Small fabrication shops keep asking us for a bench rotary table that turns short work under a TIG torch or a marking laser. They run it all day and pay for their own repairs, so wear parts should be things they can buy anywhere. Make it a tilting positioner with a 160 mm three-jaw chuck. It should grip round stock from 5 to 50 mm directly, use their 10 mm square chuck keys at up to 120 N m, and let a standard plain-back 160 chuck go on later (130 mm recess, three M8 on 142 mm). We'd build 300 a year. It's a mid-priced product: solid, but no luxury.

It has to carry 7 kg of short, unsupported work, also when lopsided, and turn without end. I want 10 N m at the chuck at 5 rpm, and up to 60 rpm for positioning. Half a degree is good enough for indexing, and 0.2 mm for run-out. The operator tilts it by hand anywhere from chuck facing up to spindle level. Once locked, it must not slip, even while someone is leaning on the chuck key.

The base may take 220 x 200 mm of bench; whatever stands above it may hang over. It's held with M6 bolts in two rows 100 mm apart. Facing up, the chuck's face should be no more than 250 mm above the bench, because people work seated. One person has to lift it, so stay under 20 kg. Supply is 48 V DC at most, from a separate control box. Expect spatter and grinding dust, and up to 150 A of welding return current, which must not run through the bearings.

# The design

**1. What the loads are**

- Turning: 10 N m at 5 rpm. With the spindle level, 7 kg weighs 69 N, so 10 N m turns work whose centre of gravity is 10 / 69 = 0.145 m off the axis. That is far out for work in a 160 mm chuck.
- Tilting: I estimate spindle and chuck at 10.5 kg, about 0.11 m from the tilt axis, and put the work at the jaw tops, 0.186 m out. That gives 11 + 13 = 24 N m with the spindle level.
- Chuck key: 120 N m. In a socket that points sideways, all of it acts about the tilt axis. With both ends of the key's bar pulled alike, the lock must therefore hold about 145 N m. Leaning on one end of a 250 mm bar takes 120 / 0.125 = 960 N, and the key stands 0.118 m from the tilt axis: 145 + 960 x 0.118 = 258 N m.

**2. Where the tilt axis goes**

With the spindle level, the jaws must turn clear of the bench, and wide open their ends stand 93.5 mm from the spindle's axis. If the tilt axis crossed the spindle, it would have to stand higher than that. At 97 mm, the upright chuck face would be at 97 + 156.5 = 253.5 mm, over the limit.

I put the tilt axis 30 mm in front of the spindle and 89 mm above the bench. The level spindle then lies at 119 mm; the open jaws clear the bench by 25 mm and the flange by 38 mm. Upright, the face is at 245.5 mm. The lower front corners of the head pass about 25 mm over the base. Side plates 22 mm lower would leave only 3.5 mm under the jaws and 3 mm under the head, and crush a finger there.

**3. Motor and gearbox**

A frame 57 stepper gives 2.2 N m holding torque and runs from 24 to 48 V without an encoder. Direct drive would miss 10 N m by far, so I gear it 1:10. At 5 rpm, 2.2 x 0.8 (pull-out) x 10 x 0.8 (gears and seals) = 14 N m peak. Keeping 30% against lost steps leaves about 10 N m. Powered, it holds 22 N m. Without power, lopsided work would turn the spindle, so the motor has a power-off brake of 2 N m behind it, twice the 10 / 10 = 1 N m that reaches it.

- A motor in line under the gearbox adds at least its own 117 mm of height, brake included: 245.5 + 117 = 362.5 mm. It has to lie square to the spindle.
- One hypoid pair at 1:10 with an 8-tooth pinion needs 80 ring teeth. At the tooth size used here, that ring is 57 x 80 / 25 = 182 mm across, wider than the whole gearbox.
- Two stages fit: hypoid 8:25, then helical 15:48, which multiply to exactly 10. The housing is 155 mm wide and 120 mm long.

The helical pair has module 1.5, 50 mm centres and 18 mm of face. At 22 N m the tooth force is 22 / 0.038 = 580 N. With a form factor of 3, the root sees 580 x 3 / (18 x 1.5) = 64 MPa, which is light for case-hardened 16MnCr5. The price of the small box is room: the ring gear passes the output shaft's collar by 0.5 mm.

**4. Spindle support**

Two 61908 ball bearings, 54 mm apart, carry a hollow shaft of C45. With the spindle level, the upper one sees about (69 x 203 + 103 x 127) / 54 = 500 N, small for a 40 mm bearing. The key's 120 N m adds 120 / 0.054 = 2.2 kN, and leaning on one end of its bar 960 x 0.132 / 0.054 = 2.3 kN more, but only while the spindle stands still. Together that is 5 kN, half the bearing's static rating of 10 kN. The countershaft runs in two 61902.

The input shaft has two 30202 taper rollers, because the hypoid pinion pushes along its axis. They sit in a sleeve that comes out as one cartridge. Shims under circlips set the backlash. Bearings, shims and circlips are catalogue sizes that an owner can buy.

The coupling has a single disc, rated 6 N m, and takes hardly any offset. Motor and sleeve therefore centre in two 38.1 mm bores of one bracket. Two screwed sheets cover the bracket's window, 1 mm clear of the coupling, and keep out fingers and most of the dust; at each corner a hole of about 3 x 4 mm stays open.

**5. Chuck and nose**

A keyed arbor is drawn into the hollow shaft and carries an aluminium flange with a 130 mm spigot. The standard back means that any 160 chuck with the same recess and screw circle fits. The arbor closes the bore, so long bars can't pass through; the brief asks for short work.

In the chuck, a 9-tooth pinion turns a 45-tooth scroll of 8 mm pitch, so a turn of the key moves the jaws 1.6 mm. Scroll, pinions and jaws are case-hardened 16MnCr5; the body is cast iron.

**6. Keeping the head where it is put**

Two 10 mm side plates carry the head on steel pins. A single lever on the pivot clamps at about 8 mm radius: 2 faces x 0.2 x 5.6 kN x 8 mm = 18 N m, less than the weight alone needs. So a second lever stands in an arc slot at 61 mm radius, and a third in the same slot of the left plate.

Each M8 lever, pulled with 9 N m, clamps with 9 / (0.2 x 0.008) = 5.6 kN. An outer one holds 2 x 0.2 x 5.6 x 61 = 137 N m, and the two on the right together about 150. That would slip when someone leans on one end of the key's bar; the third lever raises it to 150 + 137 = 287 N m, against 258. A shim fills the 1 mm of play under it, so that it doesn't bend the left plate. The slots' ends are the stops.

**7. Welding current**

A brass washer under the gearbox draws the arbor in, and its 50 mm rim is a slip ring. An insulated copper-graphite brush bears on it, so the current runs from chuck through flange, arbor, hollow shaft and washer to the return lead. The flange's seats must be bare of anodising. The brush carries 150 A / (4.0 x 1.25 cm) = 30 A/cm2, at the upper end of what this material takes. A skirt round the slip ring keeps off spatter; it is phenolic, so that it can't lead current into the housing.

**8. How the pieces are made, at 300 a year**

- Base, side plates, cheeks, motor bracket: milled 6061, black anodised. They are plain plates and one block, so no tooling is needed.
- Gearbox housing and end cover: sand-cast A356. Milling the housing from solid would turn most of the block into chips. It asks for draft, fillets and one core; the thick corners beside the input bore need chills.
- Input sleeve and chuck flange: turned 6061. Hollow shaft, arbor, pins, lock bushes, ring spacer and studs: turned C45. Draw washer: turned brass.
- Gears, scroll and chuck pinions: turned 16MnCr5, with hobbed or milled teeth, case-hardened; bores and seats ground.
- Chuck body and chuck cover: turned and milled from continuous-cast iron. Jaws: milled, hardened, ground.
- Cover gasket: cut from 0.5 mm NBR sheet.
- Coupling guards: laser-cut from 1.5 mm 6061 sheet, black anodised.
- Slip ring skirt: turned and milled from phenolic tube.
- Bought: motor with brake, coupling, bearings, seals, levers, brush unit, keys, circlips, shims, screws.

**9. Assembly and service**

1. Build the input cartridge and push it into the housing.
2. Pass the ring gear through the front mouth, then drop the countershaft through it.
3. Bring in the output gear and slide the hollow shaft up through it.
4. Fit the upper bearings, shims and circlips, which set the backlash; then the lower ones, which take up end play.
5. Fit caps, seals, gasket and cover. Fill with 300 cm3 of semi-fluid grease.
6. Screw on bracket, coupling and motor, then the two coupling guards.
7. Screw on the cheeks from the gearbox side.
8. Build the chuck, clock it true on its flange, and draw it in. Fit skirt and brush.
9. Add side plates, base and levers. Measure the play at the left plate in a trial fit, and lay in a shim to suit. The motor cable hangs in a loose loop behind, long enough for the whole tilt.

For service, the chuck comes off with one draw screw, and the motor with four screws, once a guard is off and its coupling hub is slackened.

**10. Check against the brief**

| Target | Verdict |
|---|---|
| 7 kg, lopsided | Met by calculation at 5 rpm: the torque is enough to 145 mm off centre; with the spindle level, work over the bench must also stay within 119 mm of the axis |
| Turning without end | Met: no stops, and a slip ring for the current |
| 10 N m at 5 rpm | Met by calculation; to be tested |
| 60 rpm | To be tested; the motor turns at 600 rpm, with about two thirds of its torque |
| Grip 5 to 50 mm | Met: 3 to 55 mm |
| 10 mm key, standard chuck back | Back met: 130 mm spigot, three M8 on 142 mm; a chuck body over 69.5 mm high would put the face past 250 mm. Key not shown: the socket is drawn at 10.0 mm without play, and needs a plus tolerance |
| Key at 120 N m | To be tested; the pinions are highly stressed: 410 MPa in the pilot and 2400 MPa on the flanks, about the static limit of case-hardened steel. Wider or coarser teeth must be worked out before release |
| Tilt from upright to level | Met: 90 degrees |
| Lock against key and weight | To be tested; by calculation 287 against 258 N m with someone leaning on one end of the key's bar, at a guessed friction |
| Indexing 0.5 degrees | To be tested; helical backlash as cut is 0.19 degrees, and the hypoid pair adds to it |
| Run-out 0.2 mm | To be tested; the plays of the seats add up to 0.08 mm |
| Base 220 x 200 mm | Met: 197 x 172 mm; the levers hang over by about 45 mm on either side |
| M6 bolts, rows 100 mm apart | Met: 7 mm slots, 100 mm apart |
| Face under 250 mm | Met: 245.5 mm; the jaws stand 29.5 mm higher |
| Under 20 kg | About 18.8 kg by estimate; to be weighed |
| 48 V at most | Met: the motor takes 24 to 48 V, its brake 24 V |
| 150 A past the bearings | Path met, if the return lead goes to the brush alone and not to the bench as well; brush heating to be tested |
| Spatter and dust | Partly met: the gearbox is sealed, and the coupling has its guards, which leave small holes at the corners; the slip ring's skirt is open below and the chuck is open, and both need cleaning. The holes and the skirt still have to be closed, and motor and brake need a dust rating, which they don't have yet |
| Wear parts sold anywhere | Partly met: bearings, seals, motor and levers are; gears, the slip ring and the chuck's inner parts are our own. A worn chuck can give way to any bought 160, with which the whole must be weighed again; will the buyer take spare gears and slip rings from us? |
| Running all day | Not shown: the motor's heat at 4 A and the wear of gears and brush must be worked out, then tested |
| Middle price | Not costed; to be done for 300 a year before release |

Weak spots, and what must change:

- The lock depends on a friction of 0.2. Using the socket that stands squarest to the tilt axis cuts the key's share to 60 N m or less, but only with both ends of the bar pulled alike. Leaning on one end asks 258 N m or more, and 287 N m leaves 11% over that; at a friction of 0.18 nothing is left. That is too close for a guessed friction, and a long key can ask still more: its worst position must be worked out, and the lock must be tested this way.
- There is no counterweight, so the operator must hold the head while the levers are slack: a need that is missed. A lockable gas spring must hold it instead, worked out for 11 N m empty and 24 N m loaded. Room for it must still be found, as the head fills the space between the plates and the third lever sweeps the left one.
The model that follows has no gas spring yet. The buyer's answer on spare gears and slip rings holds up its release, and so do the gas spring, the lock's test, the chuck pinions' teeth and the costing. The spring will add to the 18.8 kg.

design.py (build123d, millimetres) builds the pieces and their assembly, and ends with product, the parts list, where each made piece names the folder of its shop programs. Its other words: bodies: what moves as one, the first standing still; joins: how the copies of a body hold; joints: a tree, each at 0 in the pose drawn; after: joints that move first; holds_by: the pair that keeps a setting, or hand, or load; stops: copies that meet at the end of a range; couples: gears, screws, belts and cables; cables: drawn only; order: each copy with the way it comes from, and how far; show: about six seconds of the product at work; stands: false if it is held, hung or bolted down; mounted: what a wall, door or bench holds; carries: the load of its use; yearly: how many are made in a year; spec: the ratings, loads, sizes and flows of such a product; drives: what moves each axis; tools: tool points with their payload; tolerances: datums, sizes and fits that matter, by piece. Part 1 of 3:

FILE: design.py
"""Tilting welding positioner: 160 mm three-jaw chuck, 1:10 hypoid-helical gearbox, frame 57 stepper motor."""

import functools
import math

from build123d import *


LOW = (Align.CENTER, Align.CENTER, Align.MIN)
HIGH = (Align.CENTER, Align.CENTER, Align.MAX)
LEAD_IN = 0.5  # chamfer on shaft ends, spigots and mouths
EDGE = 0.5  # chamfer round the plates
CLEAR = {3: 3.4, 4: 4.5, 5: 5.5, 6: 6.6, 8: 9}  # clearance holes
PITCH = {3: 0.5, 4: 0.7, 5: 0.8, 6: 1, 8: 1.25}
CAP_HEAD = {4: (7, 3), 5: (8.5, 4), 6: (10, 5), 8: (13, 6)}  # ISO 4762: head, key
BUTTON_HEAD = {3: (5.7, 1.65, 2), 5: (9.5, 2.75, 3), 8: (14, 4.4, 5)}  # ISO 7380: head, height, key

# ---- Stand: x across, y back from the front edge, z up
BASE_W, BASE_D, BASE_T, BASE_CORNER = 197, 172, 12, 2
SLOT_X, SLOT_W, SLOT_DEEP, SLOT_CROSS = 50, 7, 33, 34  # T-slots for M6 bench bolts
PLATE_T = 10  # side plates and cheeks
SIDE_FRONT, SIDE_BACK, SIDE_TOP, SIDE_SHOULDER, SIDE_HEEL = 8, 166, 155, 93, 61
SIDE_RADII = (15, 30, 10)  # front, shoulder, heel
FOOT_SCREWS, FOOT_DOWELS = (20, 65, 110, 155), (42, 132)  # along the foot of a side plate
FOOT_THREAD, FOOT_SINK, FOOT_SINK_D = 12, 6, 9
DOWEL_D, DOWEL_L, DOWEL_HOLE, DOWEL_SLOT, DOWEL_TIGHT, DOWEL_PLAY = 4, 16, 9, 6, 0.02, 0.02
PIVOT_Y, PIVOT_Z = 40.5, 89  # leaves 25 for fingers under the head and under the open jaws
ARC_R, ARC_W, ARC_START = 61, 8.5, -27  # the lock's slot; ARC_START is where the stud stands with the spindle upright
TILT, TILT_RANGE = 43, 90
PIN_D, PIN_TIGHT, PIN_PRESS, PIN_L = 14, 0.04, 6, 16  # pivot pins; the right one ends 1.5 under its washer
PIVOT_D, PIVOT_PLAY, PIVOT_LEAD_IN = 12, 0.05, 0.3  # the bore in a side plate, narrower than the lever's collar
PIN_FLANGE_D, PIN_FLANGE_T, PIN_SINK = 18, 2, 2.5
BUSH_L = 7.2  # steel thread for a lever in an arc slot, in a seat like the pin's
WASHER_D, WASHER_T = 20, 2
LEVER_L, LEVER_STUD, LEVER_COLLAR, LEVER_SEAT, LEVER_HUB, LEVER_WAIST, LEVER_TOP, LEVER_RISE = 63, 20, 13, 10, 18.5, 19, 29, 44
LEVER_TURNS = (-13, -16, 75)  # pivot lever, arc lever, left lever, from level

# ---- Gearbox, size 050: origin on the spindle axis in the middle plane; x across, y toward the motor, z along the spindle
BOX_LEFT, BOX_RIGHT, BOX_HALF, BOX_TOP = -60, 95, 60, 42.5
BOX_MID = (BOX_LEFT + BOX_RIGHT) / 2
HEAD_PLAY = 1  # at the left side plate, filled by a shim under the left lever; the others draw the head against the right plate
SIDE_X = (BOX_RIGHT - BOX_LEFT + HEAD_PLAY + 3 * PLATE_T) / 2  # middle of each side plate
PIVOT_AT = (-30, -10)  # y, z of the tilt axis
CHEEK_BOTTOM = -52.5
CHEEK_DOWELS, CHEEK_DOWEL_L, CHEEK_DOWEL_HOLE = ((-54, -35), (54, -35)), 12, 7  # y, z; they put the two pivot pins in line
DRAFT, POCKET_DRAFT, CAST_FILLET = 1, 2, 3
SKIN_IN, SKIN_DOWN = 0.6, 0.8  # the cast skin lies behind the machined pads
PAD = 35  # corner pads, from each corner
LUG_T, FRONT_WALL, FRONT_TOP, DECK = 8, 9.5, 38.5, 27
LUG_IN, LUG_Z, LUG_SLOT = 20, 35, 9  # mounting lugs on 80 x 70
LUG_HOLES = [(sy * (BOX_HALF - LUG_IN), sz * LUG_Z) for sy in (-1, 1) for sz in (-1, 1)]
FRONT_LUGS = (BOX_LEFT + LUG_IN, BOX_RIGHT - LUG_IN)
LUG_SEAT, LUG_SEAT_Z = (8, 20, 3.2), 27.5  # width, length, corner
ROOM_HALF, ROOM_LEFT, ROOM_RIGHT, ROOM_BACK = 22, -53, 88, 53
ROOM_FRONT, ROOM_CORNER = -46, -28  # behind the lip that carries the gasket; where the room has its full width
MOUTH_L, MOUTH_W, MOUTH_CORNER, MOUTH_DEEP = 126, 40, 7, 13  # milled with the cover's seat
INPUT_X, INPUT_BLOCK = 58, (32, 28)
COUNTER_X, COUNTER_Y = 48, -14
OUT_BOSS_D, COUNTER_BOSS_D, BOSS_TOP = 76, 43, 43
RIB_T, RIB_TOP, LOW_RIB_TOP, RIB_FILLET, SCREW_BOSS_D = 3.5, 41, 35, 2, 12
OUT_D, OUT_BORE, OUT_BEARING_W, OUT_BEARING_Z = 40, 62, 12, 21  # 61908
COUNTER_D, COUNTER_BORE, COUNTER_BEARING_W, COUNTER_BEARING_Z = 15, 28, 7, 22  # 61902; leaves a web of 5 between the two seats
CIRCLIPS = {28: (1.2, 29.4, 1.3, 2.9, 4.8, 5.6), 35: (1.5, 37, 1.6, 3.4, 5.4, 6.8), 62: (2, 65, 2.15, 5.5, 7.3, 8.1)}  # DIN 472: thickness, groove, its width, ring, lug, gap
SHIM_T = 0.5  # picked at assembly: their sum sets a shaft's end play, their difference the hypoid pair's backlash
SEAL_W, CAP_D, CAP_W = 7, 32, 5  # lip seals and caps are steel-cased, and as sold their rubber jackets are 0.2 over the bore
JOURNAL_TIGHT, CUP_TIGHT = 0.012, 0.03  # m5 on the shafts, P7 for the taper cups; the ball bearings slide in H7 seats, so that the shims can move them
OUT_CLIP_Z = OUT_BEARING_Z + OUT_BEARING_W + SHIM_T
COUNTER_CLIP_Z = COUNTER_BEARING_Z + COUNTER_BEARING_W + SHIM_T
SEAT_Y, GASKET_T, GASKET_SQUEEZE = -53.5, 0.5, 0.1  # the cover's seat
COVER_T, COVER_HALF, COVER_END_HALF, COVER_MID_HALF, COVER_LONG, COVER_GAP = 5, 33, 24.5, 41, 75, 0.8
COVER_SCREWS = [(x, s * 27) for x in (-35, 0, 35) for s in (-1, 1)] + [(x, s * 19) for x in (-69, 69) for s in (-1, 1)]
COVER_SINK_D, COVER_SINK, COVER_THREAD = 10, 1.5, 10
DISH_L, DISH_W, DISH_CORNER, DISH_DEEP, DISH_SLOPE, DISH_WALL = 123, 39, 8, 7, 45, 4
BELLY_GROW, BELLY_SLOPE = -0.5, 30
PLUG_X, PLUG_D, PLUG_BOSS_D, PLUG_SEAT = 37, 10, 21, 2

# ---- Gears: 8:25 hypoid, then 15:48 helical, together 1:10
PRESSURE_ANGLE, HYPOID_BACKLASH, HELICAL_BACKLASH = 20, 0.1, 0.12  # as cut, before hardening
HYPOID_MODULE, HYPOID_TEETH, RING_TEETH, HYPOID_HELIX = 1.75, 8, 25, -45  # the pinion is cylindrical, so that it can be hobbed
HYPOID_TIP_D, HYPOID_FROM, HYPOID_TO = 22.7, 2, 19
HYPOID_OFFSET = INPUT_X - COUNTER_X
RING_D, RING_INNER_D, RING_TIP, RING_FLOOR, RING_BACK, RING_CLEARANCE = 57, 45, -8.6, -13, -18, 0.45
RING_BORE, RING_HUB_D, RING_HUB_TOP, SPACER_D, SLIP = 17, 27, -4, 20, 0.03
HELICAL_MODULE, PINION_TEETH, WHEEL_TEETH, PROFILE_SHIFT = 1.5, 15, 48, 0.2
CENTRES = math.hypot(COUNTER_X, COUNTER_Y)
HELIX = math.degrees(math.acos(HELICAL_MODULE * (PINION_TEETH + WHEEL_TEETH) / 2 / CENTRES))
PINION_TIP_D, PINION_FROM, PINION_TO, COUNTER_NECK_D = 27.4, 0, 20, 20
WHEEL_TIP_D, WHEEL_FROM, WHEEL_TO, WHEEL_BORE = 78.6, 1, 19, OUT_D + 0.04  # F7: the wheel slides over the bearing's seat, onto its key
HOLLOW_BORE, HOLLOW_END, HOLLOW_COLLAR_D, SUPPORT_T, SMALL_LEAD_IN = 25, 46, 42, 2, 0.3
KEY_8, KEY_5 = (8, 7, 4, 3.3), (5, 5, 3, 2.3)  # DIN 6885: width, height, depth in the shaft, depth in the hub
WHEEL_KEY_L, WHEEL_KEY_Z, RING_KEY_L, RING_KEY_Z, ARBOR_KEY_L, ARBOR_KEY_Z = 16, 10, 12, -11, 50, 12

# ---- Input: sizes along the gearbox's y; inside the sleeve
TAPER_D, TAPER_OD, TAPER_T, TAPER_CONE, TAPER_CUP = 15, 35, 11.75, 11, 10  # 30202
TAPER_FRONT, TAPER_REAR = 20, 51  # backs of the two cones
NUT_D, NUT_T, NUT_SLOT = 25, 5, (4, 2)  # KM2, M15 x 1
TAB_WASHER_D, TAB_WASHER_T, TAB_TIP_D, TAB_W, TABS, TAB_ACROSS = 21, 1, 28, 3.8, 11, 13.5  # MB2; the last is its bore over the inner tab
TAB_SLOT_W, TAB_SLOT_FLOOR, TAB_SLOT_L = 5, 5.5, 6  # in the shaft's thread, for the inner tab of a DIN 5406 MB2; it ends short of the seal
INPUT_RELIEF, INPUT_THREAD, INPUT_END_D, INPUT_END = 48.5, (50.5, 58), 12, 90  # the relief lies under the rear cone, the washer on the full thread
SLEEVE_D, SLEEVE_PLAY, SLEEVE_FLANGE, SLEEVE_PILOT, SLEEVE_CORNER_D = 42, 0.025, 4, 2.5, 77
O_RING_Y, O_RING_CORD, O_GROOVE_D, O_GROOVE_W = 52, 1.5, 39.7, 2
NEMA_SIDE, NEMA_PITCH, NEMA_PILOT, NEMA_SHAFT = 57, 47.14, 38.1, 8  # NEMA 23
MOUNT_THREAD, PILOT_PLAY = 8, 0.015  # motor and sleeve share one H7 bore, as the single disc takes only 0.02 of offset
BRACKET_Y, MOTOR_Y = BOX_HALF + SLEEVE_FLANGE, 122
BRACKET_L, BRACKET_FOOT, BRACKET_HEAD, BRACKET_WALL, BRACKET_WEB, BRACKET_CORNER, BRACKET_FILLET = MOTOR_Y - BRACKET_Y, 6, 8, 7, 34, 4, 2.5
WINDOW_CORNER = 3.2  # a cutter leaves the window's corners round
GUARD_T, GUARD_L, GUARD_GAP, GUARD_THREAD = 1.5, 35, 0.4, 6  # sheets over the window; GUARD_L passes between the heads of the bracket's screws
FLUTES, FLUTE_PITCH, FLUTE_DEEP = 9, 3, 0.4
MOTOR_L, MOTOR_FLANGE, MOTOR_CAP, MOTOR_FLAT, MOTOR_SHAFT_L, ROTOR_D, MOTOR_SEAM = 75, 5, 11, 36, 24, 35, 0.4
BRAKE_L, BRAKE_D = 42, 54  # power-off brake behind the motor; the motor's screws pass beside it
GLAND_AT, CABLE_D = 22, 6
COUPLING_D, COUPLING_HUB, COUPLING_GAP, COUPLING_Y = 32, 15.5, 2.5, 92.5

# ---- Spindle nose and chuck; the chuck's sizes run from its face, z = 0
CHUCK_D, CHUCK_H, CHUCK_BORE, CHUCK_FACE, CHUCK_TURN = 160, 65, 45, 146.5, -83
RECESS_D, RECESS, CHUCK_PCD, CHUCK_THREAD = 130, 5, 142, 18  # GB/T 4346 plain back
FLANGE_D, FLANGE_T, FLANGE_SPIGOT, FLANGE_SINK, SPIGOT_PLAY = 162, 10, 4.5, 5.5, 0.02
FLANGE_Z = CHUCK_FACE - CHUCK_H - FLANGE_T
ARBOR_END, ARBOR_NECK_D, ARBOR_HEAD_D, ARBOR_HEAD_T, ARBOR_PILOT_D, ARBOR_PILOT, ARBOR_PCD, ARBOR_THREAD = -42, 40, 68, 12, 30, 6, 54, 22
ARBOR_PLAY = 0.015  # at shank and pilot; with the spigot's and the scroll's, the plays as drawn add up to 0.08 of run-out
DRAW_D, DRAW_T, DRAW_PILOT, DRAW_SINK_D, DRAW_SINK = 50, 14, 2, 15, 9  # the draw washer's rim is the slip ring for the welding current
BRUSH_W, BRUSH_T, BRUSH_L, BRUSH_Z = 40, 12.5, 18, -HOLLOW_END - DRAW_T / 2
HOLDER_W, HOLDER_T, HOLDER_FROM, HOLDER_TO, HOLDER_EAR = 32, 17, 27, 66, (14, 6)  # along the gearbox's y; an ear's width and thickness
BRUSH_BOX_W, BRUSH_BOX_TO = 46, 45  # the holder's wide front, which guides the brush; it ends short of the screws
HOLDER_SCREWS, HOLDER_THREAD = ((-21, 50), (21, 50)), 12  # in two bosses under the gearbox
SKIRT_BORE, SKIRT_D, SKIRT_T, SKIRT_END, SKIRT_PCD, SKIRT_THREAD = 56, 61, 2, -61, 69.5, 6  # round the slip ring
CAVITY_D, CAVITY_FLOOR, HUB_D, HUB_END, HUB_PLAY = 124, -19, 70, -53.5, 0.03
JAW_W, JAW_PLAY, RIB_FROM, RIB_TO, RIB_GAP, WAY_FLOOR = 20, 0.06, -6, -14, 12, -23
JAW_OPEN, JAW_SHUT, JAW_WIDEST = 14, 1.5, 27.5  # radius at the tips: the centre grip takes 3 to 55 mm
JAW_L, JAW_TIP, JAW_NOSE_ANGLE, JAW_BEVEL, JAW_NECK = 66, 3, 120, 1.5, 11.6
JAW_STEPS = ((23, 29.5), (37, 17.5), (46, 16.5), (60, 5.5), (JAW_L, 4.5))  # from the tip to each step's edge, its height
GRIP_GROOVES, GRIP_GROOVE_W, GRIP_GROOVE_DEEP = (0.6, 6), 2, 0.7  # over each tread
SERRATIONS, SERRATION_PITCH, SERRATION_TOP, SERRATION_W, SERRATION_DEEP = 8, 5.5, 24, 1.5, 1.5
JAW_UNDERSIDE, JAW_TOOTH_END, JAW_TOOTH_T = -18.7, -22.4, 3.7
MARK_D, MARK_PITCH, MARK_ON_JAW, MARK_IN_WAY = 2, 4, 4.5, 72  # one, two or three dots pair each jaw with its guideway
SCROLL_D, SCROLL_CREST, SCROLL_FLOOR, SCROLL_BACK, SCROLL_LAND_D = 123.6, -19.05, -22.8, -30.3, 82
SCROLL_PITCH, SCROLL_RIB, SCROLL_START, SCROLL_ARCS, SCROLL_ARC = 8, 4, 37.5, 33, 30
KEY_Z, KEY_D, KEY_PLAY, KEY_FACE, KEY_HEAD, KEY_SQUARE, KEY_SOCKET = -42, 28, 0.08, 78.5, 63, 10, 11
# At the chuck's limit, 120 N m on the key, the pilot bends with 410 MPa and the case-hardened flanks bear 2400 MPa.
KEY_PILOT_D, KEY_PILOT_END, KEY_PILOT_HOLE, KEY_FILLET, KEY_WAIST_D = 12, 28, 26.5, 0.8, 17
BEVEL_TEETH, CROWN_TEETH, BEVEL_ANGLE, BEVEL_FROM, BEVEL_TO = 9, 45, 30, 41, 59
BEVEL_ADDENDUM, BEVEL_THINNING, CROWN_ROOT = 0.8, 0.1, 0.42  # in modules; the last is the radius at the root of the scroll's teeth
STUD_AT, STUD_D, STUD_PLAY, STUD_L, STUD_THREAD, STUD_HOLE, KEY_GROOVE_D = (70, 13.8), 5, 0.1, 32, 8, 34, 22.4
BACK_T, BACK_PLAY, BACK_PCD, BACK_THREAD, BACK_SINK, BACK_GAP, BACK_RIB = 3.5, 0.2, 58, 10, 3, 16, 5  # the chuck's rear cover
BACK_TOP = SCROLL_BACK - 0.25  # leaves the scroll its end play
JAW_ANGLES, KEY_ANGLES = (0, 120, 240), (60, 180, 300)


# ---- Shapes that several pieces share

def polar(radius, degrees):
    return radius * math.cos(math.radians(degrees)), radius * math.sin(math.radians(degrees))


def stepped(start, *steps, bore=False, lead_in=LEAD_IN):
    """(r, z) along a shaft or bore from z = start; each step is (diameter, z of its end). Corners that stand out are chamfered."""
    way, points = -1 if bore else 1, []
    for k, (d, end) in enumerate(steps):
        for z, other, along in ((start, k - 1, 1), (end, k + 1, -1)):
            rise = way * (d - steps[other][0]) / 2 if 0 <= other < len(steps) else math.inf
            points += [(d / 2 - way * lead_in, z), (d / 2, z + along * lead_in)][::along] if rise > lead_in else [(d / 2, z)]
        start = end
    return points


def half_section(outside, inside=None):
    """What a turned piece is revolved from; both lists of (r, z) run upward."""
    inside = inside or [(0, outside[0][1]), (0, outside[-1][1])]
    with BuildSketch(Plane.XZ) as sketch:
        Polygon(*outside, *reversed(inside), align=None)
    return sketch.sketch


def ring_section(bore, outside, z0, z1):
    return half_section([(outside / 2, z0), (outside / 2, z1)], [(bore / 2, z0), (bore / 2, z1)])


def blind_thread(d, deep):
    """A blind tapped hole going down from z = 0, with the tap drill's run-out under it."""
    core = (d - PITCH[d]) / 2
    end = -deep - 2 * PITCH[d]
    with BuildPart() as hole:
        revolve(half_section([(0, end - 0.36 * core), (core, end), (core, -deep), (d / 2, -deep), (d / 2, 0)], [(0, 0)]), Axis.Z)
    return hole.part


def key_seat(key, length, shaft_d, z):
    """Outline of a keyway on its floor, at the shaft's -x side."""
    with BuildSketch(Plane((key[2] - shaft_d / 2, 0, z), x_dir=(0, 0, 1), z_dir=(-1, 0, 0))) as sketch:
        SlotOverall(length, key[0])
    return sketch.sketch


def hub_keyway(key, bore):
    with BuildSketch() as sketch:
        Rectangle(bore / 2 + key[3], key[0], align=(Align.MAX, Align.CENTER))
    return sketch.sketch


def involute(angle):
    return math.tan(angle) - angle


def pitch_radius(module, teeth, helix):
    return module * teeth / 2 / math.cos(math.radians(helix))


def half_tooth(r, module, teeth, helix=0, shift=0, thinning=0, pressure=PRESSURE_ANGLE):
    """Half the angle (radians) that an involute tooth takes up at radius r."""
    normal = math.radians(pressure)
    across = math.atan(math.tan(normal) / math.cos(math.radians(helix)))
    base = pitch_radius(module, teeth, helix) * math.cos(across)
    return (math.pi / 2 + 2 * shift * math.tan(normal) - thinning / module) / teeth + involute(across) - involute(math.acos(min(1, base / r)))


def twist(module, teeth, helix):
    """Degrees that a helical tooth turns in a millimetre."""
    return math.degrees(math.tan(math.radians(helix)) / pitch_radius(module, teeth, helix))


def helical_teeth(module, teeth, helix, shift, backlash, tip_d, z0, z1):
    """A solid helical gear; one tooth lies on +x at half its width."""
    root, tip = pitch_radius(module, teeth, helix) + (shift - 1.25) * module, tip_d / 2
    flank = [(r, math.degrees(half_tooth(r, module, teeth, helix, shift, backlash / 2))) for r in (root + (tip - root) * k / 5 for k in range(6))]
    turn, step = twist(module, teeth, helix) * (z1 - z0), 360 / teeth
    with BuildSketch(Plane.XY.offset(z0)) as section:
        with BuildLine():
            for middle in (k * step - turn / 2 for k in range(teeth)):
                rising = Spline(*[polar(r, middle - a) for r, a in flank])
                falling = Spline(*[polar(r, middle + a) for r, a in reversed(flank)])
                ThreePointArc(rising @ 1, polar(tip, middle), falling @ 0)
                ThreePointArc(falling @ 1, polar(root, middle + step / 2), polar(root, middle + step - flank[0][1]))
        make_face()
    return Solid.extrude_linear_with_rotation(section.sketch.face(), (0, 0, z0), (0, 0, z1 - z0), turn)


# ---- Stand

FOOT_SCREW_AT = [(side * SIDE_X, y) for side in (-1, 1) for y in FOOT_SCREWS]
FOOT_DOWEL_AT = [(side * SIDE_X, y) for side in (-1, 1) for y in FOOT_DOWELS]


def base_outline():
    with BuildSketch() as sketch:
        RectangleRounded(BASE_W, BASE_D, BASE_CORNER, align=(Align.CENTER, Align.MIN))
        with Locations((0, BASE_D / 2)):
            with GridLocations(2 * SLOT_X, BASE_D, 2, 2):
                Rectangle(SLOT_W, 2 * SLOT_DEEP, mode=Mode.SUBTRACT)
            with GridLocations(2 * SLOT_X, BASE_D - 2 * SLOT_DEEP, 2, 2):
                SlotOverall(SLOT_CROSS, SLOT_W, mode=Mode.SUBTRACT)
    return sketch.sketch


def make_base():
    with BuildPart() as base:
        extrude(base_outline(), BASE_T)
        chamfer(base.edges().group_by(Axis.Z)[-1], EDGE)
        with Locations(*[Location((x, y, 0), (180, 0, 0)) for x, y in FOOT_SCREW_AT]):
            CounterBoreHole(CLEAR[5] / 2, FOOT_SINK_D / 2, FOOT_SINK)
        with Locations(*FOOT_DOWEL_AT):
            Hole((DOWEL_D - DOWEL_TIGHT) / 2)
    return base.part


def side_outline():
    """x runs back along the base, y up from the bench."""
    corners = [(SIDE_FRONT, SIDE_TOP), (SIDE_SHOULDER, SIDE_TOP), (SIDE_BACK, SIDE_HEEL)]
    with BuildSketch() as sketch:
        Polygon((SIDE_FRONT, BASE_T), (SIDE_BACK, BASE_T), *reversed(corners), align=None)
        for corner, radius in zip(corners, SIDE_RADII):
            fillet(sketch.vertices().sort_by_distance(corner)[0], radius)
    return sketch.sketch


def arc_slot():
    with BuildSketch() as sketch:
        with BuildLine(mode=Mode.PRIVATE) as path:
            CenterArc((PIVOT_Y, PIVOT_Z), ARC_R, ARC_START, TILT_RANGE)
        SlotArc(path.edge(), ARC_W)
    return sketch.sketch


def dowel_seats(plane, hole, slot):
    """A hole and a slot for a pair of dowels."""
    with BuildSketch(plane) as sketch:
        with Locations(hole):
            Circle((DOWEL_D + DOWEL_PLAY) / 2)
        with Locations(slot):
            SlotOverall(DOWEL_SLOT, DOWEL_D + DOWEL_PLAY)
    return sketch.sketch


def foot_seats():
    return dowel_seats(Plane.XZ.offset(-BASE_T), *[(y, 0) for y in FOOT_DOWELS])


def make_side_plate():
    with BuildPart() as plate:
        extrude(side_outline(), PLATE_T / 2, both=True)
        chamfer(plate.edges().group_by(Axis.Z)[0] + plate.edges().group_by(Axis.Z)[-1], EDGE)
        extrude(arc_slot(), PLATE_T, both=True, mode=Mode.SUBTRACT)
        with Locations((PIVOT_Y, PIVOT_Z, PLATE_T / 2), Location((PIVOT_Y, PIVOT_Z, -PLATE_T / 2), (180, 0, 0))):
            CounterSinkHole(PIVOT_D / 2, PIVOT_D / 2 + PIVOT_LEAD_IN, counter_sink_angle=90)
        with Locations(*[Location((y, BASE_T, 0), (90, 0, 0)) for y in FOOT_SCREWS]):
            add(blind_thread(5, FOOT_THREAD), mode=Mode.SUBTRACT)
        extrude(foot_seats(), -DOWEL_HOLE, mode=Mode.SUBTRACT)
    return plate.part


LOCK_AT = tuple(p + q for p, q in zip(PIVOT_AT, polar(ARC_R, ARC_START)))


def cheek_outline():
    """x and y are the gearbox's y and z."""
    with BuildSketch() as sketch:
        with Locations((0, BOX_TOP)):
            Rectangle(2 * BOX_HALF, BOX_TOP - CHEEK_BOTTOM, align=(Align.CENTER, Align.MAX))
        chamfer(sketch.vertices(), EDGE)
    return sketch.sketch


def cheek(side):
    """The face on the gearbox lies at z = 0, the plate on that side of it."""
    with BuildPart() as plate:
        extrude(cheek_outline(), side * PLATE_T)
        with Locations(*LUG_HOLES):
            Hole(8 / 2)  # M8
        with Locations(*[Location((*at, 0), (90 + 90 * side, 0, 0)) for at in (PIVOT_AT, LOCK_AT)]):
            CounterBoreHole(PIN_D / 2, PIN_FLANGE_D / 2 + LEAD_IN, PIN_SINK)
        extrude(dowel_seats(Plane.XY, *CHEEK_DOWELS), side * CHEEK_DOWEL_HOLE, mode=Mode.SUBTRACT)
    return plate.part


def make_right_cheek():
    return cheek(1)


def make_left_cheek():
    return cheek(-1)


PIN_OUTSIDE = stepped(-PIN_FLANGE_T, (PIN_FLANGE_D, 0), (PIN_D + PIN_TIGHT, PIN_PRESS), (PIVOT_D - PIVOT_PLAY, PIN_L))


def make_pivot_pin():
    with BuildPart() as pin:
        revolve(half_section(PIN_OUTSIDE), Axis.Z)
        Hole(8 / 2)  # M8
    return pin.part


BUSH_OUTSIDE = stepped(-PIN_FLANGE_T, (PIN_FLANGE_D, 0), (PIN_D + PIN_TIGHT, BUSH_L))


def make_lock_bush():
    with BuildPart() as bush:
        revolve(half_section(BUSH_OUTSIDE), Axis.Z)
        Hole(8 / 2)  # M8
    return bush.part


# ---- Gearbox housing and cover

def cover_outline(gap=0.0):
    with BuildSketch() as sketch:
        Rectangle(2 * (COVER_LONG + gap), 2 * (COVER_END_HALF + gap))
        Rectangle(2 * (COVER_MID_HALF + gap), 2 * (COVER_HALF + gap))
        fillet(sketch.vertices(), CAST_FILLET + 1)
    return sketch.sketch


def room_outline():
    """The gear room in plan."""
    x, y = INPUT_BLOCK
    with BuildSketch() as sketch:
        Polygon((BOX_MID - MOUTH_L / 2, ROOM_FRONT), (BOX_MID + MOUTH_L / 2, ROOM_FRONT), (ROOM_RIGHT, ROOM_CORNER), (ROOM_RIGHT, y), (x, y),
                (x, ROOM_BACK), (ROOM_LEFT, ROOM_BACK), (ROOM_LEFT, ROOM_CORNER), align=None)
        fillet(sketch.vertices(), 2 * CAST_FILLET)
    return sketch.sketch


def mouth_outline():
    with BuildSketch() as sketch:
        RectangleRounded(MOUTH_L, MOUTH_W, MOUTH_CORNER)
    return sketch.sketch


@functools.cache
def housing_room():
    with BuildPart() as room:
        extrude(room_outline(), ROOM_HALF, taper=DRAFT)
        fillet(room.edges().group_by(Axis.Z)[-1], CAST_FILLET)
        mirror(about=Plane.XY)
    return room.part


def deck_outline():
    with BuildSketch() as sketch:
        with Locations((BOX_MID, (FRONT_WALL - LUG_T) / 2)):
            RectangleRounded(BOX_RIGHT - BOX_LEFT - 2 * LUG_T, 2 * BOX_HALF - FRONT_WALL - LUG_T, CAST_FILLET + 1)
    return sketch.sketch


@functools.cache
def deck_pocket():
    """The open pocket over the gear room, with its bosses and ribs left standing."""
    with BuildPart() as pocket:
        extrude(Pos(0, 0, BOX_TOP) * deck_outline(), DECK - BOX_TOP, taper=POCKET_DRAFT)
        fillet(pocket.edges().group_by(Axis.Z)[0], CAST_FILLET)
        for centre, d in (((0, 0), OUT_BOSS_D), ((COUNTER_X, COUNTER_Y), COUNTER_BOSS_D)):
            revolve(Pos(*centre) * deck_section(d, BOSS_TOP, CAST_FILLET), Axis((*centre, 0), (0, 0, 1)), mode=Mode.SUBTRACT)
        extrude(Pos(BOX_LEFT, COUNTER_Y) * Rot(0, 0, 90) * rib_section(RIB_TOP), BOX_RIGHT - BOX_LEFT, dir=(1, 0, 0), mode=Mode.SUBTRACT)
        extrude(Pos(COUNTER_X, -BOX_HALF) * rib_section(LOW_RIB_TOP), 2 * BOX_HALF, dir=(0, 1, 0), mode=Mode.SUBTRACT)
        with Locations(*[Location((BOX_MID + x, -BOX_HALF, z), (-90, 0, 0)) for x, z in COVER_SCREWS if z >= DECK]):
            Cylinder(SCREW_BOSS_D / 2, BOX_HALF / 2, align=LOW, mode=Mode.SUBTRACT)
    return pocket.part


def deck_section(wide, top, blend):
    """Half of a boss or rib that stands on the deck, with draft and a fillet at its foot."""
    foot = wide / 2 + (top - DECK - blend) * math.tan(math.radians(POCKET_DRAFT))
    with BuildSketch(Plane.XZ) as sketch:
        with BuildLine():
            arc = RadiusArc((foot + blend, DECK - 0.1), (foot, DECK + blend), 1.2 * blend)
            Polyline(arc @ 1, (wide / 2, top), (0, top), (0, DECK - 1), (foot + blend, DECK - 1), arc @ 0)
        make_face()
    return sketch.sketch


def rib_section(top):
    with BuildSketch(Plane.XZ) as sketch:
        add(Plane.XZ.to_local_coords(deck_section(RIB_T, top, RIB_FILLET)))
        mirror(about=Plane.YZ)
    return sketch.sketch


CORNER_PADS = [(x, y) for x in (BOX_LEFT + PAD / 2, BOX_RIGHT - PAD / 2) for y in (PAD / 2 - BOX_HALF, BOX_HALF - PAD / 2)]


def housing_half():
    """The upper half, still solid, with its machined pads."""
    width = BOX_RIGHT - BOX_LEFT
    with BuildPart() as half:
        with BuildSketch():
            with Locations((BOX_MID, 0)):
                RectangleRounded(width - 2 * SKIN_IN, 2 * (BOX_HALF - SKIN_IN), CAST_FILLET)
        extrude(amount=BOX_TOP - SKIN_DOWN, taper=DRAFT)
        with BuildSketch():
            with Locations(*CORNER_PADS):
                Rectangle(PAD, PAD)
        extrude(amount=BOX_TOP)
        with BuildSketch():
            with Locations((INPUT_X, BOX_HALF)):
                Rectangle(NEMA_SIDE + 3, LUG_T / 2, align=(Align.CENTER, Align.MAX))
        extrude(amount=BOX_TOP - SKIN_DOWN)
        add(deck_pocket(), mode=Mode.SUBTRACT)
        with Locations((BOX_MID, -BOX_HALF, FRONT_TOP)):
            Box(width - 2 * PAD, 2 * FRONT_WALL + 2, BOX_TOP, align=LOW, mode=Mode.SUBTRACT)
        for centre, d in (((0, 0), OUT_BOSS_D), ((COUNTER_X, COUNTER_Y), COUNTER_BOSS_D)):
            with Locations((*centre, BOSS_TOP)):
                Cylinder(d / 2, BOSS_TOP - RIB_TOP, align=HIGH)
    return half.part


def bearing_bore(clip_z, *steps):
    """Upper half of a through bore, with its circlip groove and lead-ins."""
    thick, groove, wide = CIRCLIPS[steps[0][0]][:3]
    r, top = steps[0][0] / 2, clip_z + thick
    return [(r, 0), (r, top - wide), (groove / 2, top - wide), (groove / 2, top), (r, top), *stepped(top, *steps, bore=True)[2:]]


def holder_bosses(top):
    """They hang from the lower deck, against the rear wall."""
    with BuildPart() as boss:
        revolve(deck_section(SCREW_BOSS_D, top, RIB_FILLET), Axis.Z)
    with BuildPart() as bosses:
        with Locations(*[Location((x, y, 0), (180, 0, 0)) for x, y in HOLDER_SCREWS]):
            add(boss.part)
    return bosses.part


MOUNT_HOLES = [(sx * NEMA_PITCH / 2, sy * NEMA_PITCH / 2) for sx in (-1, 1) for sy in (-1, 1)]
SKIRT_SCREWS = [polar(SKIRT_PCD / 2, angle) for angle in (20, 160, 270)]
FRONT_SEAT = Plane((BOX_MID, SEAT_Y, 0), x_dir=(1, 0, 0), z_dir=(0, -1, 0))
REAR_PAD = Plane((INPUT_X, BOX_HALF, 0), x_dir=(1, 0, 0), z_dir=(0, 1, 0))


FLANK_LUGS = (LUG_IN - BOX_HALF, BOX_HALF - LUG_IN)
LUG_FACES = {"right": (Plane.YZ.offset(BOX_RIGHT), FLANK_LUGS, LUG_T + 1), "left": (Plane.YZ.offset(BOX_LEFT), FLANK_LUGS, LUG_T + 1), "front": (Plane.XZ.offset(BOX_HALF), FRONT_LUGS, FRONT_WALL + 1.5)}


def lug_slots(plane, places):
    """The open slots in the upper lugs of one face."""
    with BuildSketch(plane) as sketch:
        with Locations(*[(at, BOX_TOP) for at in places]):
            SlotCenterToCenter(2 * (BOX_TOP - LUG_Z), LUG_SLOT, rotation=90)
    return sketch.sketch


def lug_seats():
    """Flat seats behind the lugs, for the heads of the cheek screws."""
    wide, long, corner = LUG_SEAT
    with BuildSketch(Plane.XY.offset(LUG_SEAT_Z)) as sketch:
        with Locations(*[(x, y) for x in (BOX_LEFT + LUG_T + wide / 2, BOX_RIGHT - LUG_T - wide / 2) for y in FLANK_LUGS]):
            RectangleRounded(wide, long, corner)
    return sketch.sketch


@functools.cache
def make_housing():
    with BuildPart() as housing:
        add(housing_half())
        for centre, bore in (((0, 0), bearing_bore(OUT_CLIP_Z, (OUT_BORE, BOSS_TOP))), ((COUNTER_X, COUNTER_Y), bearing_bore(COUNTER_CLIP_Z, (COUNTER_BORE, BOSS_TOP - CAP_W), (CAP_D, BOSS_TOP)))):
            revolve(Pos(*centre) * half_section(bore), Axis((*centre, 0), (0, 0, 1)), mode=Mode.SUBTRACT)
        for plane, places, deep in LUG_FACES.values():
            extrude(lug_slots(plane, places), deep, both=True, mode=Mode.SUBTRACT)
        extrude(lug_seats(), BOX_TOP, mode=Mode.SUBTRACT)
        mirror(about=Plane.XY)
        add(housing_room(), mode=Mode.SUBTRACT)
        add(holder_bosses(BOX_TOP))
        with Locations(*[Location((x, y, -BOX_TOP), (180, 0, 0)) for x, y in HOLDER_SCREWS]):
            add(blind_thread(5, HOLDER_THREAD), mode=Mode.SUBTRACT)
        with Locations(*[Location((x, y, -BOSS_TOP), (180, 0, 0)) for x, y in SKIRT_SCREWS]):
            add(blind_thread(3, SKIRT_THREAD), mode=Mode.SUBTRACT)
        with Locations(*[Location((x, y, z), (0, 90, 0)) for x in (BOX_LEFT, BOX_RIGHT) for y, z in CHEEK_DOWELS]):
            Cylinder((DOWEL_D - DOWEL_TIGHT) / 2, 2 * CHEEK_DOWEL_HOLE, mode=Mode.SUBTRACT)
        extrude(FRONT_SEAT * cover_outline(COVER_GAP), LUG_T, mode=Mode.SUBTRACT)
        extrude(FRONT_SEAT * mouth_outline(), -MOUTH_DEEP, mode=Mode.SUBTRACT)
        with Locations(FRONT_SEAT), Locations(*COVER_SCREWS):
            add(blind_thread(5, COVER_THREAD), mode=Mode.SUBTRACT)
        with Locations(REAR_PAD):
            CounterSinkHole(SLEEVE_D / 2, SLEEVE_D / 2 + 2 * LEAD_IN, BOX_HALF - TAPER_FRONT + 1, 90)
            with Locations(*MOUNT_HOLES):
                add(blind_thread(4, MOUNT_THREAD), mode=Mode.SUBTRACT)
    return housing.part


def dish_outline(grow=0.0):
    with BuildSketch() as sketch:
        RectangleRounded(DISH_L + 2 * grow, DISH_W + 2 * grow, DISH_CORNER + grow)
    return sketch.sketch


def cover_dish():
    """The cover's recess and, under it, the belly that lies in the housing's mouth."""
    with BuildPart() as recess:
        extrude(Pos(0, 0, COVER_T) * dish_outline(), -DISH_DEEP, taper=DISH_SLOPE)
        fillet(recess.edges().group_by(Axis.Z)[0], 2)
        with Locations((PLUG_X, 0, PLUG_SEAT)):
            Cone(PLUG_BOSS_D / 2 + 2, PLUG_BOSS_D / 2, DISH_DEEP, align=HIGH, mode=Mode.SUBTRACT)
    with BuildPart() as belly:
        extrude(dish_outline(BELLY_GROW), COVER_T - DISH_DEEP - DISH_WALL, taper=BELLY_SLOPE)
    return recess.part, belly.part


def make_end_cover():
    """The seat lies at z = 0, the outside above it."""
    recess, belly = cover_dish()
    with BuildPart() as cover:
        extrude(cover_outline(), COVER_T)
        add(belly)
        add(recess, mode=Mode.SUBTRACT)
        with Locations((PLUG_X, 0, PLUG_SEAT)):
            Hole(PLUG_D / 2)  # M10 x 1
        with Locations(*[(x, y, COVER_T) for x, y in COVER_SCREWS]):
            CounterBoreHole(CLEAR[5] / 2, COVER_SINK_D / 2, COVER_SINK)
    return cover.part


def gasket_outline():
    with BuildSketch() as sketch:
        add(cover_outline())
        add(mouth_outline(), mode=Mode.SUBTRACT)
        with Locations(*COVER_SCREWS):
            Circle(CLEAR[5] / 2, mode=Mode.SUBTRACT)
    return sketch.sketch


def make_cover_gasket():
    with BuildPart() as gasket:
        extrude(gasket_outline(), GASKET_T)
    return gasket.part


# ---- Gears and shafts

INPUT_STEPS = ((TAPER_D + JOURNAL_TIGHT, INPUT_RELIEF), (TAPER_D - 1.5, INPUT_THREAD[0]), (TAPER_D, INPUT_THREAD[1]), (INPUT_END_D, INPUT_END))


def tab_slot():
    """Outline of the slot for the tab washer on its floor, at the shaft's -x side."""
    with BuildSketch(Plane((-TAB_SLOT_FLOOR, 0, TAPER_REAR + TAB_SLOT_L / 2), x_dir=(0, 0, 1), z_dir=(-1, 0, 0))) as sketch:
        SlotCenterToCenter(TAB_SLOT_L, TAB_SLOT_W)
    return sketch.sketch


def make_hypoid_pinion():
    """The input shaft, with the pinion cut on its end."""
    with BuildPart() as shaft:
        add(helical_teeth(HYPOID_MODULE, HYPOID_TEETH, HYPOID_HELIX, 0, HYPOID_BACKLASH, HYPOID_TIP_D, HYPOID_FROM, HYPOID_TO))
        revolve(half_section(stepped(HYPOID_TO - 1, *INPUT_STEPS)), Axis.Z)
        extrude(tab_slot(), TAB_SLOT_W, mode=Mode.SUBTRACT)
    return shaft.part


def ring_flank(radius, z, side):
    """Angle of a flank of the ring gear at this radius and height: the farthest that the pinion's tooth reaches as the two roll."""
    turn, reached = math.radians(twist(HYPOID_MODULE, HYPOID_TEETH, HYPOID_HELIX)), []
    for angle in (fiftieth / 50 for fiftieth in range(1000, 5500)):
        x, y = polar(radius, angle)
        x -= HYPOID_OFFSET
        if (r := math.hypot(x, z)) <= HYPOID_TIP_D / 2:
            pinion = math.atan2(-x, -z) - turn * y - side * half_tooth(r, HYPOID_MODULE, HYPOID_TEETH, HYPOID_HELIX, thinning=-HYPOID_BACKLASH / 2)
            reached.append(angle - math.degrees(pinion) * HYPOID_TEETH / RING_TEETH)
    return max(reached) if side > 0 else min(reached)


def ring_flank_across(radius, middle, z, side):
    """Where a flank crosses the flat section that touches this radius at the angle middle."""
    across = 0
    for _ in range(3):
        across = radius * math.tan(math.radians(ring_flank(math.hypot(radius, across), z, side) - middle))
    return across


@functools.cache
def ring_gap():
    """One tooth space of the ring gear, lofted through sections square to the radius."""
    top, bottom = RING_TIP + 0.2, 0.25 - HYPOID_TIP_D / 2
    inner, outer = RING_INNER_D / 2 - 1, RING_D / 2 + 1
    with BuildPart() as gap:
        for radius in (inner + (outer - inner) * k / 8 for k in range(9)):
            middle = sum(ring_flank(radius, bottom, side) for side in (-1, 1)) / 2
            left, right = ([(ring_flank_across(radius, middle, z, side), z) for z in (top + (bottom - top) * k / 6 for k in range(7))] for side in (-1, 1))
            with BuildSketch(Plane(polar(radius, middle), x_dir=polar(1, middle + 90), z_dir=polar(1, middle))):
                with BuildLine():
                    Spline(*left)
                    ThreePointArc(left[-1], (0, -HYPOID_TIP_D / 2 - RING_CLEARANCE), right[-1])
                    Spline(*reversed(right))
                    Line(right[0], left[0])
                make_face()
        loft()
    return gap.part


RING_FACE = [(RING_D / 2, RING_TIP), (RING_INNER_D / 2, RING_TIP), (RING_INNER_D / 2, RING_FLOOR), (RING_HUB_D / 2, RING_FLOOR), (RING_HUB_D / 2, RING_HUB_TOP)]


def make_ring_gear():
    with BuildPart() as gear:
        revolve(half_section([(RING_D / 2, RING_BACK), *RING_FACE], stepped(RING_BACK, (RING_BORE, RING_HUB_TOP), bore=True)), Axis.Z)
        with PolarLocations(0, RING_TEETH):
            add(ring_gap(), mode=Mode.SUBTRACT)
        extrude(hub_keyway(KEY_5, RING_BORE), RING_BACK, mode=Mode.SUBTRACT)
    return gear.part


COUNTER_END = COUNTER_BEARING_Z + COUNTER_BEARING_W
COUNTER_STEPS = ((COUNTER_D + JOURNAL_TIGHT, LEAD_IN - COUNTER_BEARING_Z), (RING_BORE - SLIP, RING_HUB_TOP), (COUNTER_NECK_D, COUNTER_BEARING_Z), (COUNTER_D + JOURNAL_TIGHT, COUNTER_END))


def make_countershaft():
    """Carries the ring gear; the helical pinion is cut on it."""
    with BuildPart() as shaft:
        revolve(half_section(stepped(-COUNTER_END, *COUNTER_STEPS)), Axis.Z)
        add(helical_teeth(HELICAL_MODULE, PINION_TEETH, -HELIX, PROFILE_SHIFT, HELICAL_BACKLASH, PINION_TIP_D, PINION_FROM, PINION_TO))
        extrude(key_seat(KEY_5, RING_KEY_L, RING_BORE, RING_KEY_Z), KEY_5[1], mode=Mode.SUBTRACT)
    return shaft.part


SPACER_BORE, SPACER_L = RING_BORE + 0.1, COUNTER_BEARING_Z + RING_BACK


def make_ring_spacer():
    with BuildPart() as spacer:
        revolve(ring_section(SPACER_BORE, SPACER_D, 0, SPACER_L), Axis.Z)
    return spacer.part


WHEEL_INSIDE = stepped(WHEEL_FROM, (WHEEL_BORE, WHEEL_TO), bore=True, lead_in=SMALL_LEAD_IN)


def make_output_gear():
    with BuildPart() as gear:
        add(helical_teeth(HELICAL_MODULE, WHEEL_TEETH, HELIX, -PROFILE_SHIFT, HELICAL_BACKLASH, WHEEL_TIP_D, WHEEL_FROM, WHEEL_TO))
        revolve(half_section(WHEEL_INSIDE), Axis.Z, mode=Mode.SUBTRACT)
        extrude(hub_keyway(KEY_8, OUT_D), WHEEL_TO, mode=Mode.SUBTRACT)
    return gear.part


HOLLOW_STEPS = ((OUT_D + JOURNAL_TIGHT, SUPPORT_T - OUT_BEARING_Z), (HOLLOW_COLLAR_D, WHEEL_FROM), (OUT_D + JOURNAL_TIGHT, HOLLOW_END))
HOLLOW_OUTSIDE = stepped(-HOLLOW_END, *HOLLOW_STEPS, lead_in=SMALL_LEAD_IN)
HOLLOW_INSIDE = stepped(-HOLLOW_END, (HOLLOW_BORE, HOLLOW_END), bore=True)


def make_hollow_shaft():
    """The wheel sits on its collar; a support ring and the upper bearing keep it there."""
    with BuildPart() as shaft:
        revolve(half_section(HOLLOW_OUTSIDE, HOLLOW_INSIDE), Axis.Z)
        extrude(key_seat(KEY_8, WHEEL_KEY_L, OUT_D, WHEEL_KEY_Z), KEY_8[1], mode=Mode.SUBTRACT)
        extrude(Rot(0, 0, 180) * hub_keyway(KEY_8, HOLLOW_BORE), HOLLOW_END, both=True, mode=Mode.SUBTRACT)
    return shaft.part


# ---- Input sleeve and motor bracket

SLEEVE_END = BRACKET_Y + SLEEVE_PILOT
SLEEVE_CLIPS = (TAPER_FRONT + TAPER_T, TAPER_REAR - TAPER_T - CIRCLIPS[TAPER_OD][0])  # the two cups bear on these rings
SLEEVE_GROOVES = (SLEEVE_CLIPS[0] + CIRCLIPS[TAPER_OD][0] - CIRCLIPS[TAPER_OD][2], SLEEVE_CLIPS[1])
SLEEVE_OUTSIDE = stepped(TAPER_FRONT, (SLEEVE_D - SLEEVE_PLAY, BOX_HALF), (SLEEVE_CORNER_D, BRACKET_Y), (NEMA_PILOT - PILOT_PLAY, SLEEVE_END), lead_in=0.4)
SLEEVE_INSIDE = stepped(TAPER_FRONT, (TAPER_OD - CUP_TIGHT, SLEEVE_END), bore=True, lead_in=0.4)


def make_input_sleeve():
    groove, wide = CIRCLIPS[TAPER_OD][1:3]
    with BuildPart() as sleeve:
        revolve(half_section(SLEEVE_OUTSIDE, SLEEVE_INSIDE), Axis.Z)
        for z in SLEEVE_GROOVES:
            revolve(ring_section(TAPER_D, groove, z, z + wide), Axis.Z, mode=Mode.SUBTRACT)
        revolve(ring_section(O_GROOVE_D, SLEEVE_CORNER_D, O_RING_Y - O_GROOVE_W / 2, O_RING_Y + O_GROOVE_W / 2), Axis.Z, mode=Mode.SUBTRACT)
        Box(NEMA_SIDE, NEMA_SIDE, 2 * MOTOR_Y, mode=Mode.INTERSECT)
        with Locations(*MOUNT_HOLES):
            Hole(CLEAR[4] / 2)
    return sleeve.part


WINDOW_L, WINDOW_Z = BRACKET_L - BRACKET_FOOT - BRACKET_HEAD, (BRACKET_L + BRACKET_FOOT - BRACKET_HEAD) / 2
FLUTE_AT = [FLUTE_PITCH * (k - (FLUTES - 1) / 2) for k in range(FLUTES)]
GUARD_SCREWS = [side * (NEMA_SIDE - BRACKET_WALL) / 2 for side in (-1, 1)]  # in the edges of the webs


def make_motor_bracket():
    """The foot stands on z = 0; two fluted webs carry the motor's plate."""
    with BuildPart() as bracket:
        with BuildSketch():
            RectangleRounded(NEMA_SIDE, NEMA_SIDE, BRACKET_CORNER)
        extrude(amount=BRACKET_L)
        with BuildSketch(Plane.XZ):
            with Locations((0, WINDOW_Z)):
                RectangleRounded(NEMA_SIDE - 2 * BRACKET_WALL, WINDOW_L, WINDOW_CORNER)
        extrude(amount=NEMA_SIDE, both=True, mode=Mode.SUBTRACT)
        with BuildSketch(Plane.YZ):
            with Locations(*[(side * (BRACKET_WEB + NEMA_SIDE) / 2, WINDOW_Z) for side in (-1, 1)]):
                RectangleRounded(NEMA_SIDE, WINDOW_L, BRACKET_FILLET)
        extrude(amount=NEMA_SIDE, both=True, mode=Mode.SUBTRACT)
        with BuildSketch(Plane.XY.offset(WINDOW_Z)):
            with Locations(*[(side * NEMA_SIDE / 2, y) for side in (-1, 1) for y in FLUTE_AT]):
                RegularPolygon(FLUTE_DEEP, 4)
        extrude(amount=WINDOW_L / 2, both=True, mode=Mode.SUBTRACT)
        with Locations((0, 0, BRACKET_L), Location((0, 0, 0), (180, 0, 0))):
            CounterSinkHole(NEMA_PILOT / 2, NEMA_PILOT / 2 + LEAD_IN, BRACKET_L / 2, 90)
        with Locations(*[(x, y, BRACKET_L) for x, y in MOUNT_HOLES]):
            Hole(5 / 2, BRACKET_HEAD)  # M5; the key for the M4 screws in the foot passes through them
        with Locations(*[(x, y, BRACKET_FOOT) for x, y in MOUNT_HOLES]):
            Hole(CLEAR[4] / 2, BRACKET_FOOT)
        with Locations(*[Location((x, side * BRACKET_WEB / 2, WINDOW_Z), (-90 * side, 0, 0)) for x in GUARD_SCREWS for side in (-1, 1)]):
            add(blind_thread(3, GUARD_THREAD), mode=Mode.SUBTRACT)
    return bracket.part


def make_coupling_guard():
    """Closes one side of the bracket's window; its middle reaches between foot and motor plate."""
    with BuildPart() as guard:
        with BuildSketch():
            Rectangle(NEMA_SIDE - 1, GUARD_L)
            Rectangle(NEMA_SIDE - 2 * BRACKET_WALL - 2 * WINDOW_CORNER - GUARD_GAP, WINDOW_L - GUARD_GAP)
            with Locations(*[(x, 0) for x in GUARD_SCREWS]):
                Circle(CLEAR[3] / 2, mode=Mode.SUBTRACT)
        extrude(amount=GUARD_T)
    return guard.part


# ---- Spindle nose

ARBOR_STEPS = ((HOLLOW_BORE - ARBOR_PLAY, HOLLOW_END), (ARBOR_NECK_D, FLANGE_Z - ARBOR_HEAD_T), (ARBOR_HEAD_D, FLANGE_Z), (ARBOR_PILOT_D - ARBOR_PLAY, FLANGE_Z + ARBOR_PILOT))
ARBOR_SCREWS = [polar(ARBOR_PCD / 2, 30 + 60 * k) for k in range(6)]
CHUCK_SCREWS = [polar(CHUCK_PCD / 2, angle) for angle in JAW_ANGLES]
BACK_SCREWS = [polar(BACK_PCD / 2, angle) for angle in JAW_ANGLES]
STUDS = [polar(math.hypot(*STUD_AT), angle + math.degrees(math.atan2(STUD_AT[1], STUD_AT[0]))) for angle in KEY_ANGLES]


def make_arbor():
    with BuildPart() as arbor:
        revolve(half_section(stepped(ARBOR_END, *ARBOR_STEPS)), Axis.Z)
        extrude(key_seat(KEY_8, ARBOR_KEY_L, HOLLOW_BORE, ARBOR_KEY_Z), KEY_8[1], mode=Mode.SUBTRACT)
        with Locations(*[(x, y, FLANGE_Z) for x, y in ARBOR_SCREWS]):
            Hole(6 / 2, ARBOR_HEAD_T)  # M6
        with Locations(Location((0, 0, ARBOR_END), (180, 0, 0))):
            add(blind_thread(8, ARBOR_THREAD), mode=Mode.SUBTRACT)
    return arbor.part


DRAW_OUTSIDE = stepped(-DRAW_T, (DRAW_D, 0), (HOLLOW_BORE - 0.2, DRAW_PILOT))


def make_draw_washer():
    with BuildPart() as washer:
        revolve(half_section(DRAW_OUTSIDE), Axis.Z)
        with Locations(Location((0, 0, -DRAW_T), (180, 0, 0))):
            CounterBoreHole(CLEAR[8] / 2, DRAW_SINK_D / 2, DRAW_SINK)
    return washer.part


def make_slip_ring_skirt():
    """Insulating, in the gearbox's coordinates; open where the brush comes in, and cut back from the countershaft's cap."""
    with BuildPart() as skirt:
        revolve(ring_section(SKIRT_BORE, SKIRT_D, SKIRT_END, -BOSS_TOP), Axis.Z)
        revolve(ring_section(SKIRT_BORE, OUT_BOSS_D, -BOSS_TOP - SKIRT_T, -BOSS_TOP), Axis.Z)
        for wide, y in ((BRUSH_W + 2, 0), (OUT_BOSS_D, HOLDER_FROM - 0.5)):
            with Locations((0, y, -BOSS_TOP)):
                Box(wide, OUT_BOSS_D, OUT_BOSS_D, align=(Align.CENTER, Align.MIN, Align.CENTER), mode=Mode.SUBTRACT)
        with Locations((COUNTER_X, COUNTER_Y, -BOSS_TOP)):
            Cylinder(CAP_D / 2 + 1, 4 * SKIRT_T, mode=Mode.SUBTRACT)
        with Locations(*[(x, y, -BOSS_TOP) for x, y in SKIRT_SCREWS]):
            Cylinder(CLEAR[3] / 2, 4 * SKIRT_T, mode=Mode.SUBTRACT)
    return skirt.part


FLANGE_TOP = FLANGE_T + FLANGE_SPIGOT

FLANGE_OUTSIDE = stepped(0, (FLANGE_D, FLANGE_T), (RECESS_D - SPIGOT_PLAY, FLANGE_TOP))
FLANGE_INSIDE = stepped(0, (ARBOR_PILOT_D, FLANGE_TOP), bore=True)
ARBOR_SINK_D, ARBOR_SINK, FLANGE_SINK_D = 11, 6.5, 14


def make_chuck_flange():
    with BuildPart() as flange:
        revolve(half_section(FLANGE_OUTSIDE, FLANGE_INSIDE), Axis.Z)
        with Locations(*[(x, y, FLANGE_TOP) for x, y in ARBOR_SCREWS]):
            CounterBoreHole(CLEAR[6] / 2, ARBOR_SINK_D / 2, ARBOR_SINK)
        with Locations(*[Location((x, y, 0), (180, 0, 0)) for x, y in CHUCK_SCREWS]):
            CounterBoreHole(CLEAR[8] / 2, FLANGE_SINK_D / 2, FLANGE_SINK)
    return flange.part


# ---- Chuck

BODY_OUTSIDE = stepped(-CHUCK_H, (CHUCK_D, 0))
BODY_INSIDE = stepped(-CHUCK_H, (RECESS_D, RECESS - CHUCK_H), (CAVITY_D, HUB_END), (CHUCK_BORE, 0), bore=True)


def radial(angle):
    """The axis of a key pinion: z points out of the chuck, -x to its face."""
    return Rot(0, 0, angle) * Pos(0, 0, KEY_Z) * Rot(0, 90, 0)


def dots(number):
    """Offsets of the dots in a row that number a jaw or its guideway."""
    return [MARK_PITCH * (k - (number - 1) / 2) for k in range(number)]


WAY_MARKS = [polar(MARK_IN_WAY + offset, angle) for number, angle in enumerate(JAW_ANGLES, 1) for offset in dots(number)]


def make_chuck_body():
    hub = (HUB_D - HUB_PLAY) / 2
    with BuildPart() as body:
        revolve(half_section(BODY_OUTSIDE, BODY_INSIDE), Axis.Z)
        revolve(half_section([(CAVITY_D / 2, HUB_END), (CAVITY_D / 2, CAVITY_FLOOR)], [(hub - LEAD_IN, HUB_END), (hub, HUB_END + LEAD_IN), (hub, CAVITY_FLOOR)]), Axis.Z, mode=Mode.SUBTRACT)
        for angle in JAW_ANGLES:  # guideways
            with BuildSketch(Plane.YZ.rotated((0, 0, angle))):
                Rectangle(JAW_W, -WAY_FLOOR, align=(Align.CENTER, Align.MAX))
                with Locations(*[(side * (JAW_W + RIB_GAP) / 2, (RIB_FROM + RIB_TO) / 2) for side in (-1, 1)]):
                    Rectangle(JAW_W, RIB_FROM - RIB_TO, mode=Mode.SUBTRACT)
            extrude(amount=CHUCK_D, mode=Mode.SUBTRACT)
        with Locations(*[(x, y, WAY_FLOOR) for x, y in WAY_MARKS]):
            Cone(0, MARK_D / 2, MARK_D / 2, align=HIGH, mode=Mode.SUBTRACT)
        with Locations(*[radial(angle) * Pos(0, 0, CHUCK_D / 2) for angle in KEY_ANGLES]):
            CounterBoreHole(KEY_PILOT_D / 2, KEY_D / 2, CHUCK_D / 2 - BEVEL_FROM, CHUCK_D / 2 - KEY_PILOT_HOLE)
        with Locations(*[Location((x, y, -CHUCK_H), (180, 0, 0)) for x, y in CHUCK_SCREWS]):
            add(blind_thread(8, CHUCK_THREAD), mode=Mode.SUBTRACT)
        with Locations(*[Location((x, y, HUB_END), (180, 0, 0)) for x, y in BACK_SCREWS]):
            add(blind_thread(5, BACK_THREAD), mode=Mode.SUBTRACT)
        with Locations(*[Location((x, y, -CHUCK_H), (180, 0, 0)) for x, y in STUDS]):
            CounterBoreHole(STUD_D / 2, 6 / 2, STUD_THREAD + 3, STUD_HOLE)  # M6
    return body.part


SCROLL_BASE = SCROLL_PITCH / (2 * math.pi)  # the spiral unwinds from a circle of this radius
BEVEL_RATIO = BEVEL_TEETH / CROWN_TEETH


def spiral(k, offset=0.0):
    """Start, middle and end of arc k of the scroll's rib, offset from its centre line; the arcs' centres lie on a polygon, one pitch round."""
    side = SCROLL_PITCH * SCROLL_ARC / 360
    cx, cy = polar(side / 2 / math.sin(math.radians(SCROLL_ARC / 2)), (k + 0.5) * SCROLL_ARC + 90)
    return [(cx + x, cy + y) for x, y in (polar(SCROLL_START + k * side + offset, (k + part) * SCROLL_ARC) for part in (0, 0.5, 1))]


def scroll_rib():
    with BuildSketch() as sketch:
        with BuildLine():
            outer, inner = ([ThreePointArc(*spiral(k, side * SCROLL_RIB / 2)) for k in range(SCROLL_ARCS)] for side in (1, -1))
            TangentArc(outer[-1] @ 1, inner[-1] @ 1, tangent=outer[-1] % 1)
            TangentArc(outer[0] @ 0, inner[0] @ 0, tangent=-(outer[0] % 0))
        make_face()
    return sketch.sketch


def crown_height(radius, modules):
    """z on the scroll's bevel teeth at this radius, so many modules behind the pitch cone."""
    return KEY_Z + radius * (BEVEL_TEETH + 2 * modules) / CROWN_TEETH


def crown_point(radius, across, behind):
    """(y, z) in the section of a tooth space at this radius, from modules across its middle and behind the pitch cone."""
    return 2 * radius * across / CROWN_TEETH, crown_height(radius, behind)


CROWN_VEE = (math.pi / 4 + BEVEL_THINNING / 2) / math.tan(math.radians(BEVEL_ANGLE))  # modules to where the flanks would meet
ROOT_CENTRE = CROWN_VEE - CROWN_ROOT / math.sin(math.radians(BEVEL_ANGLE))
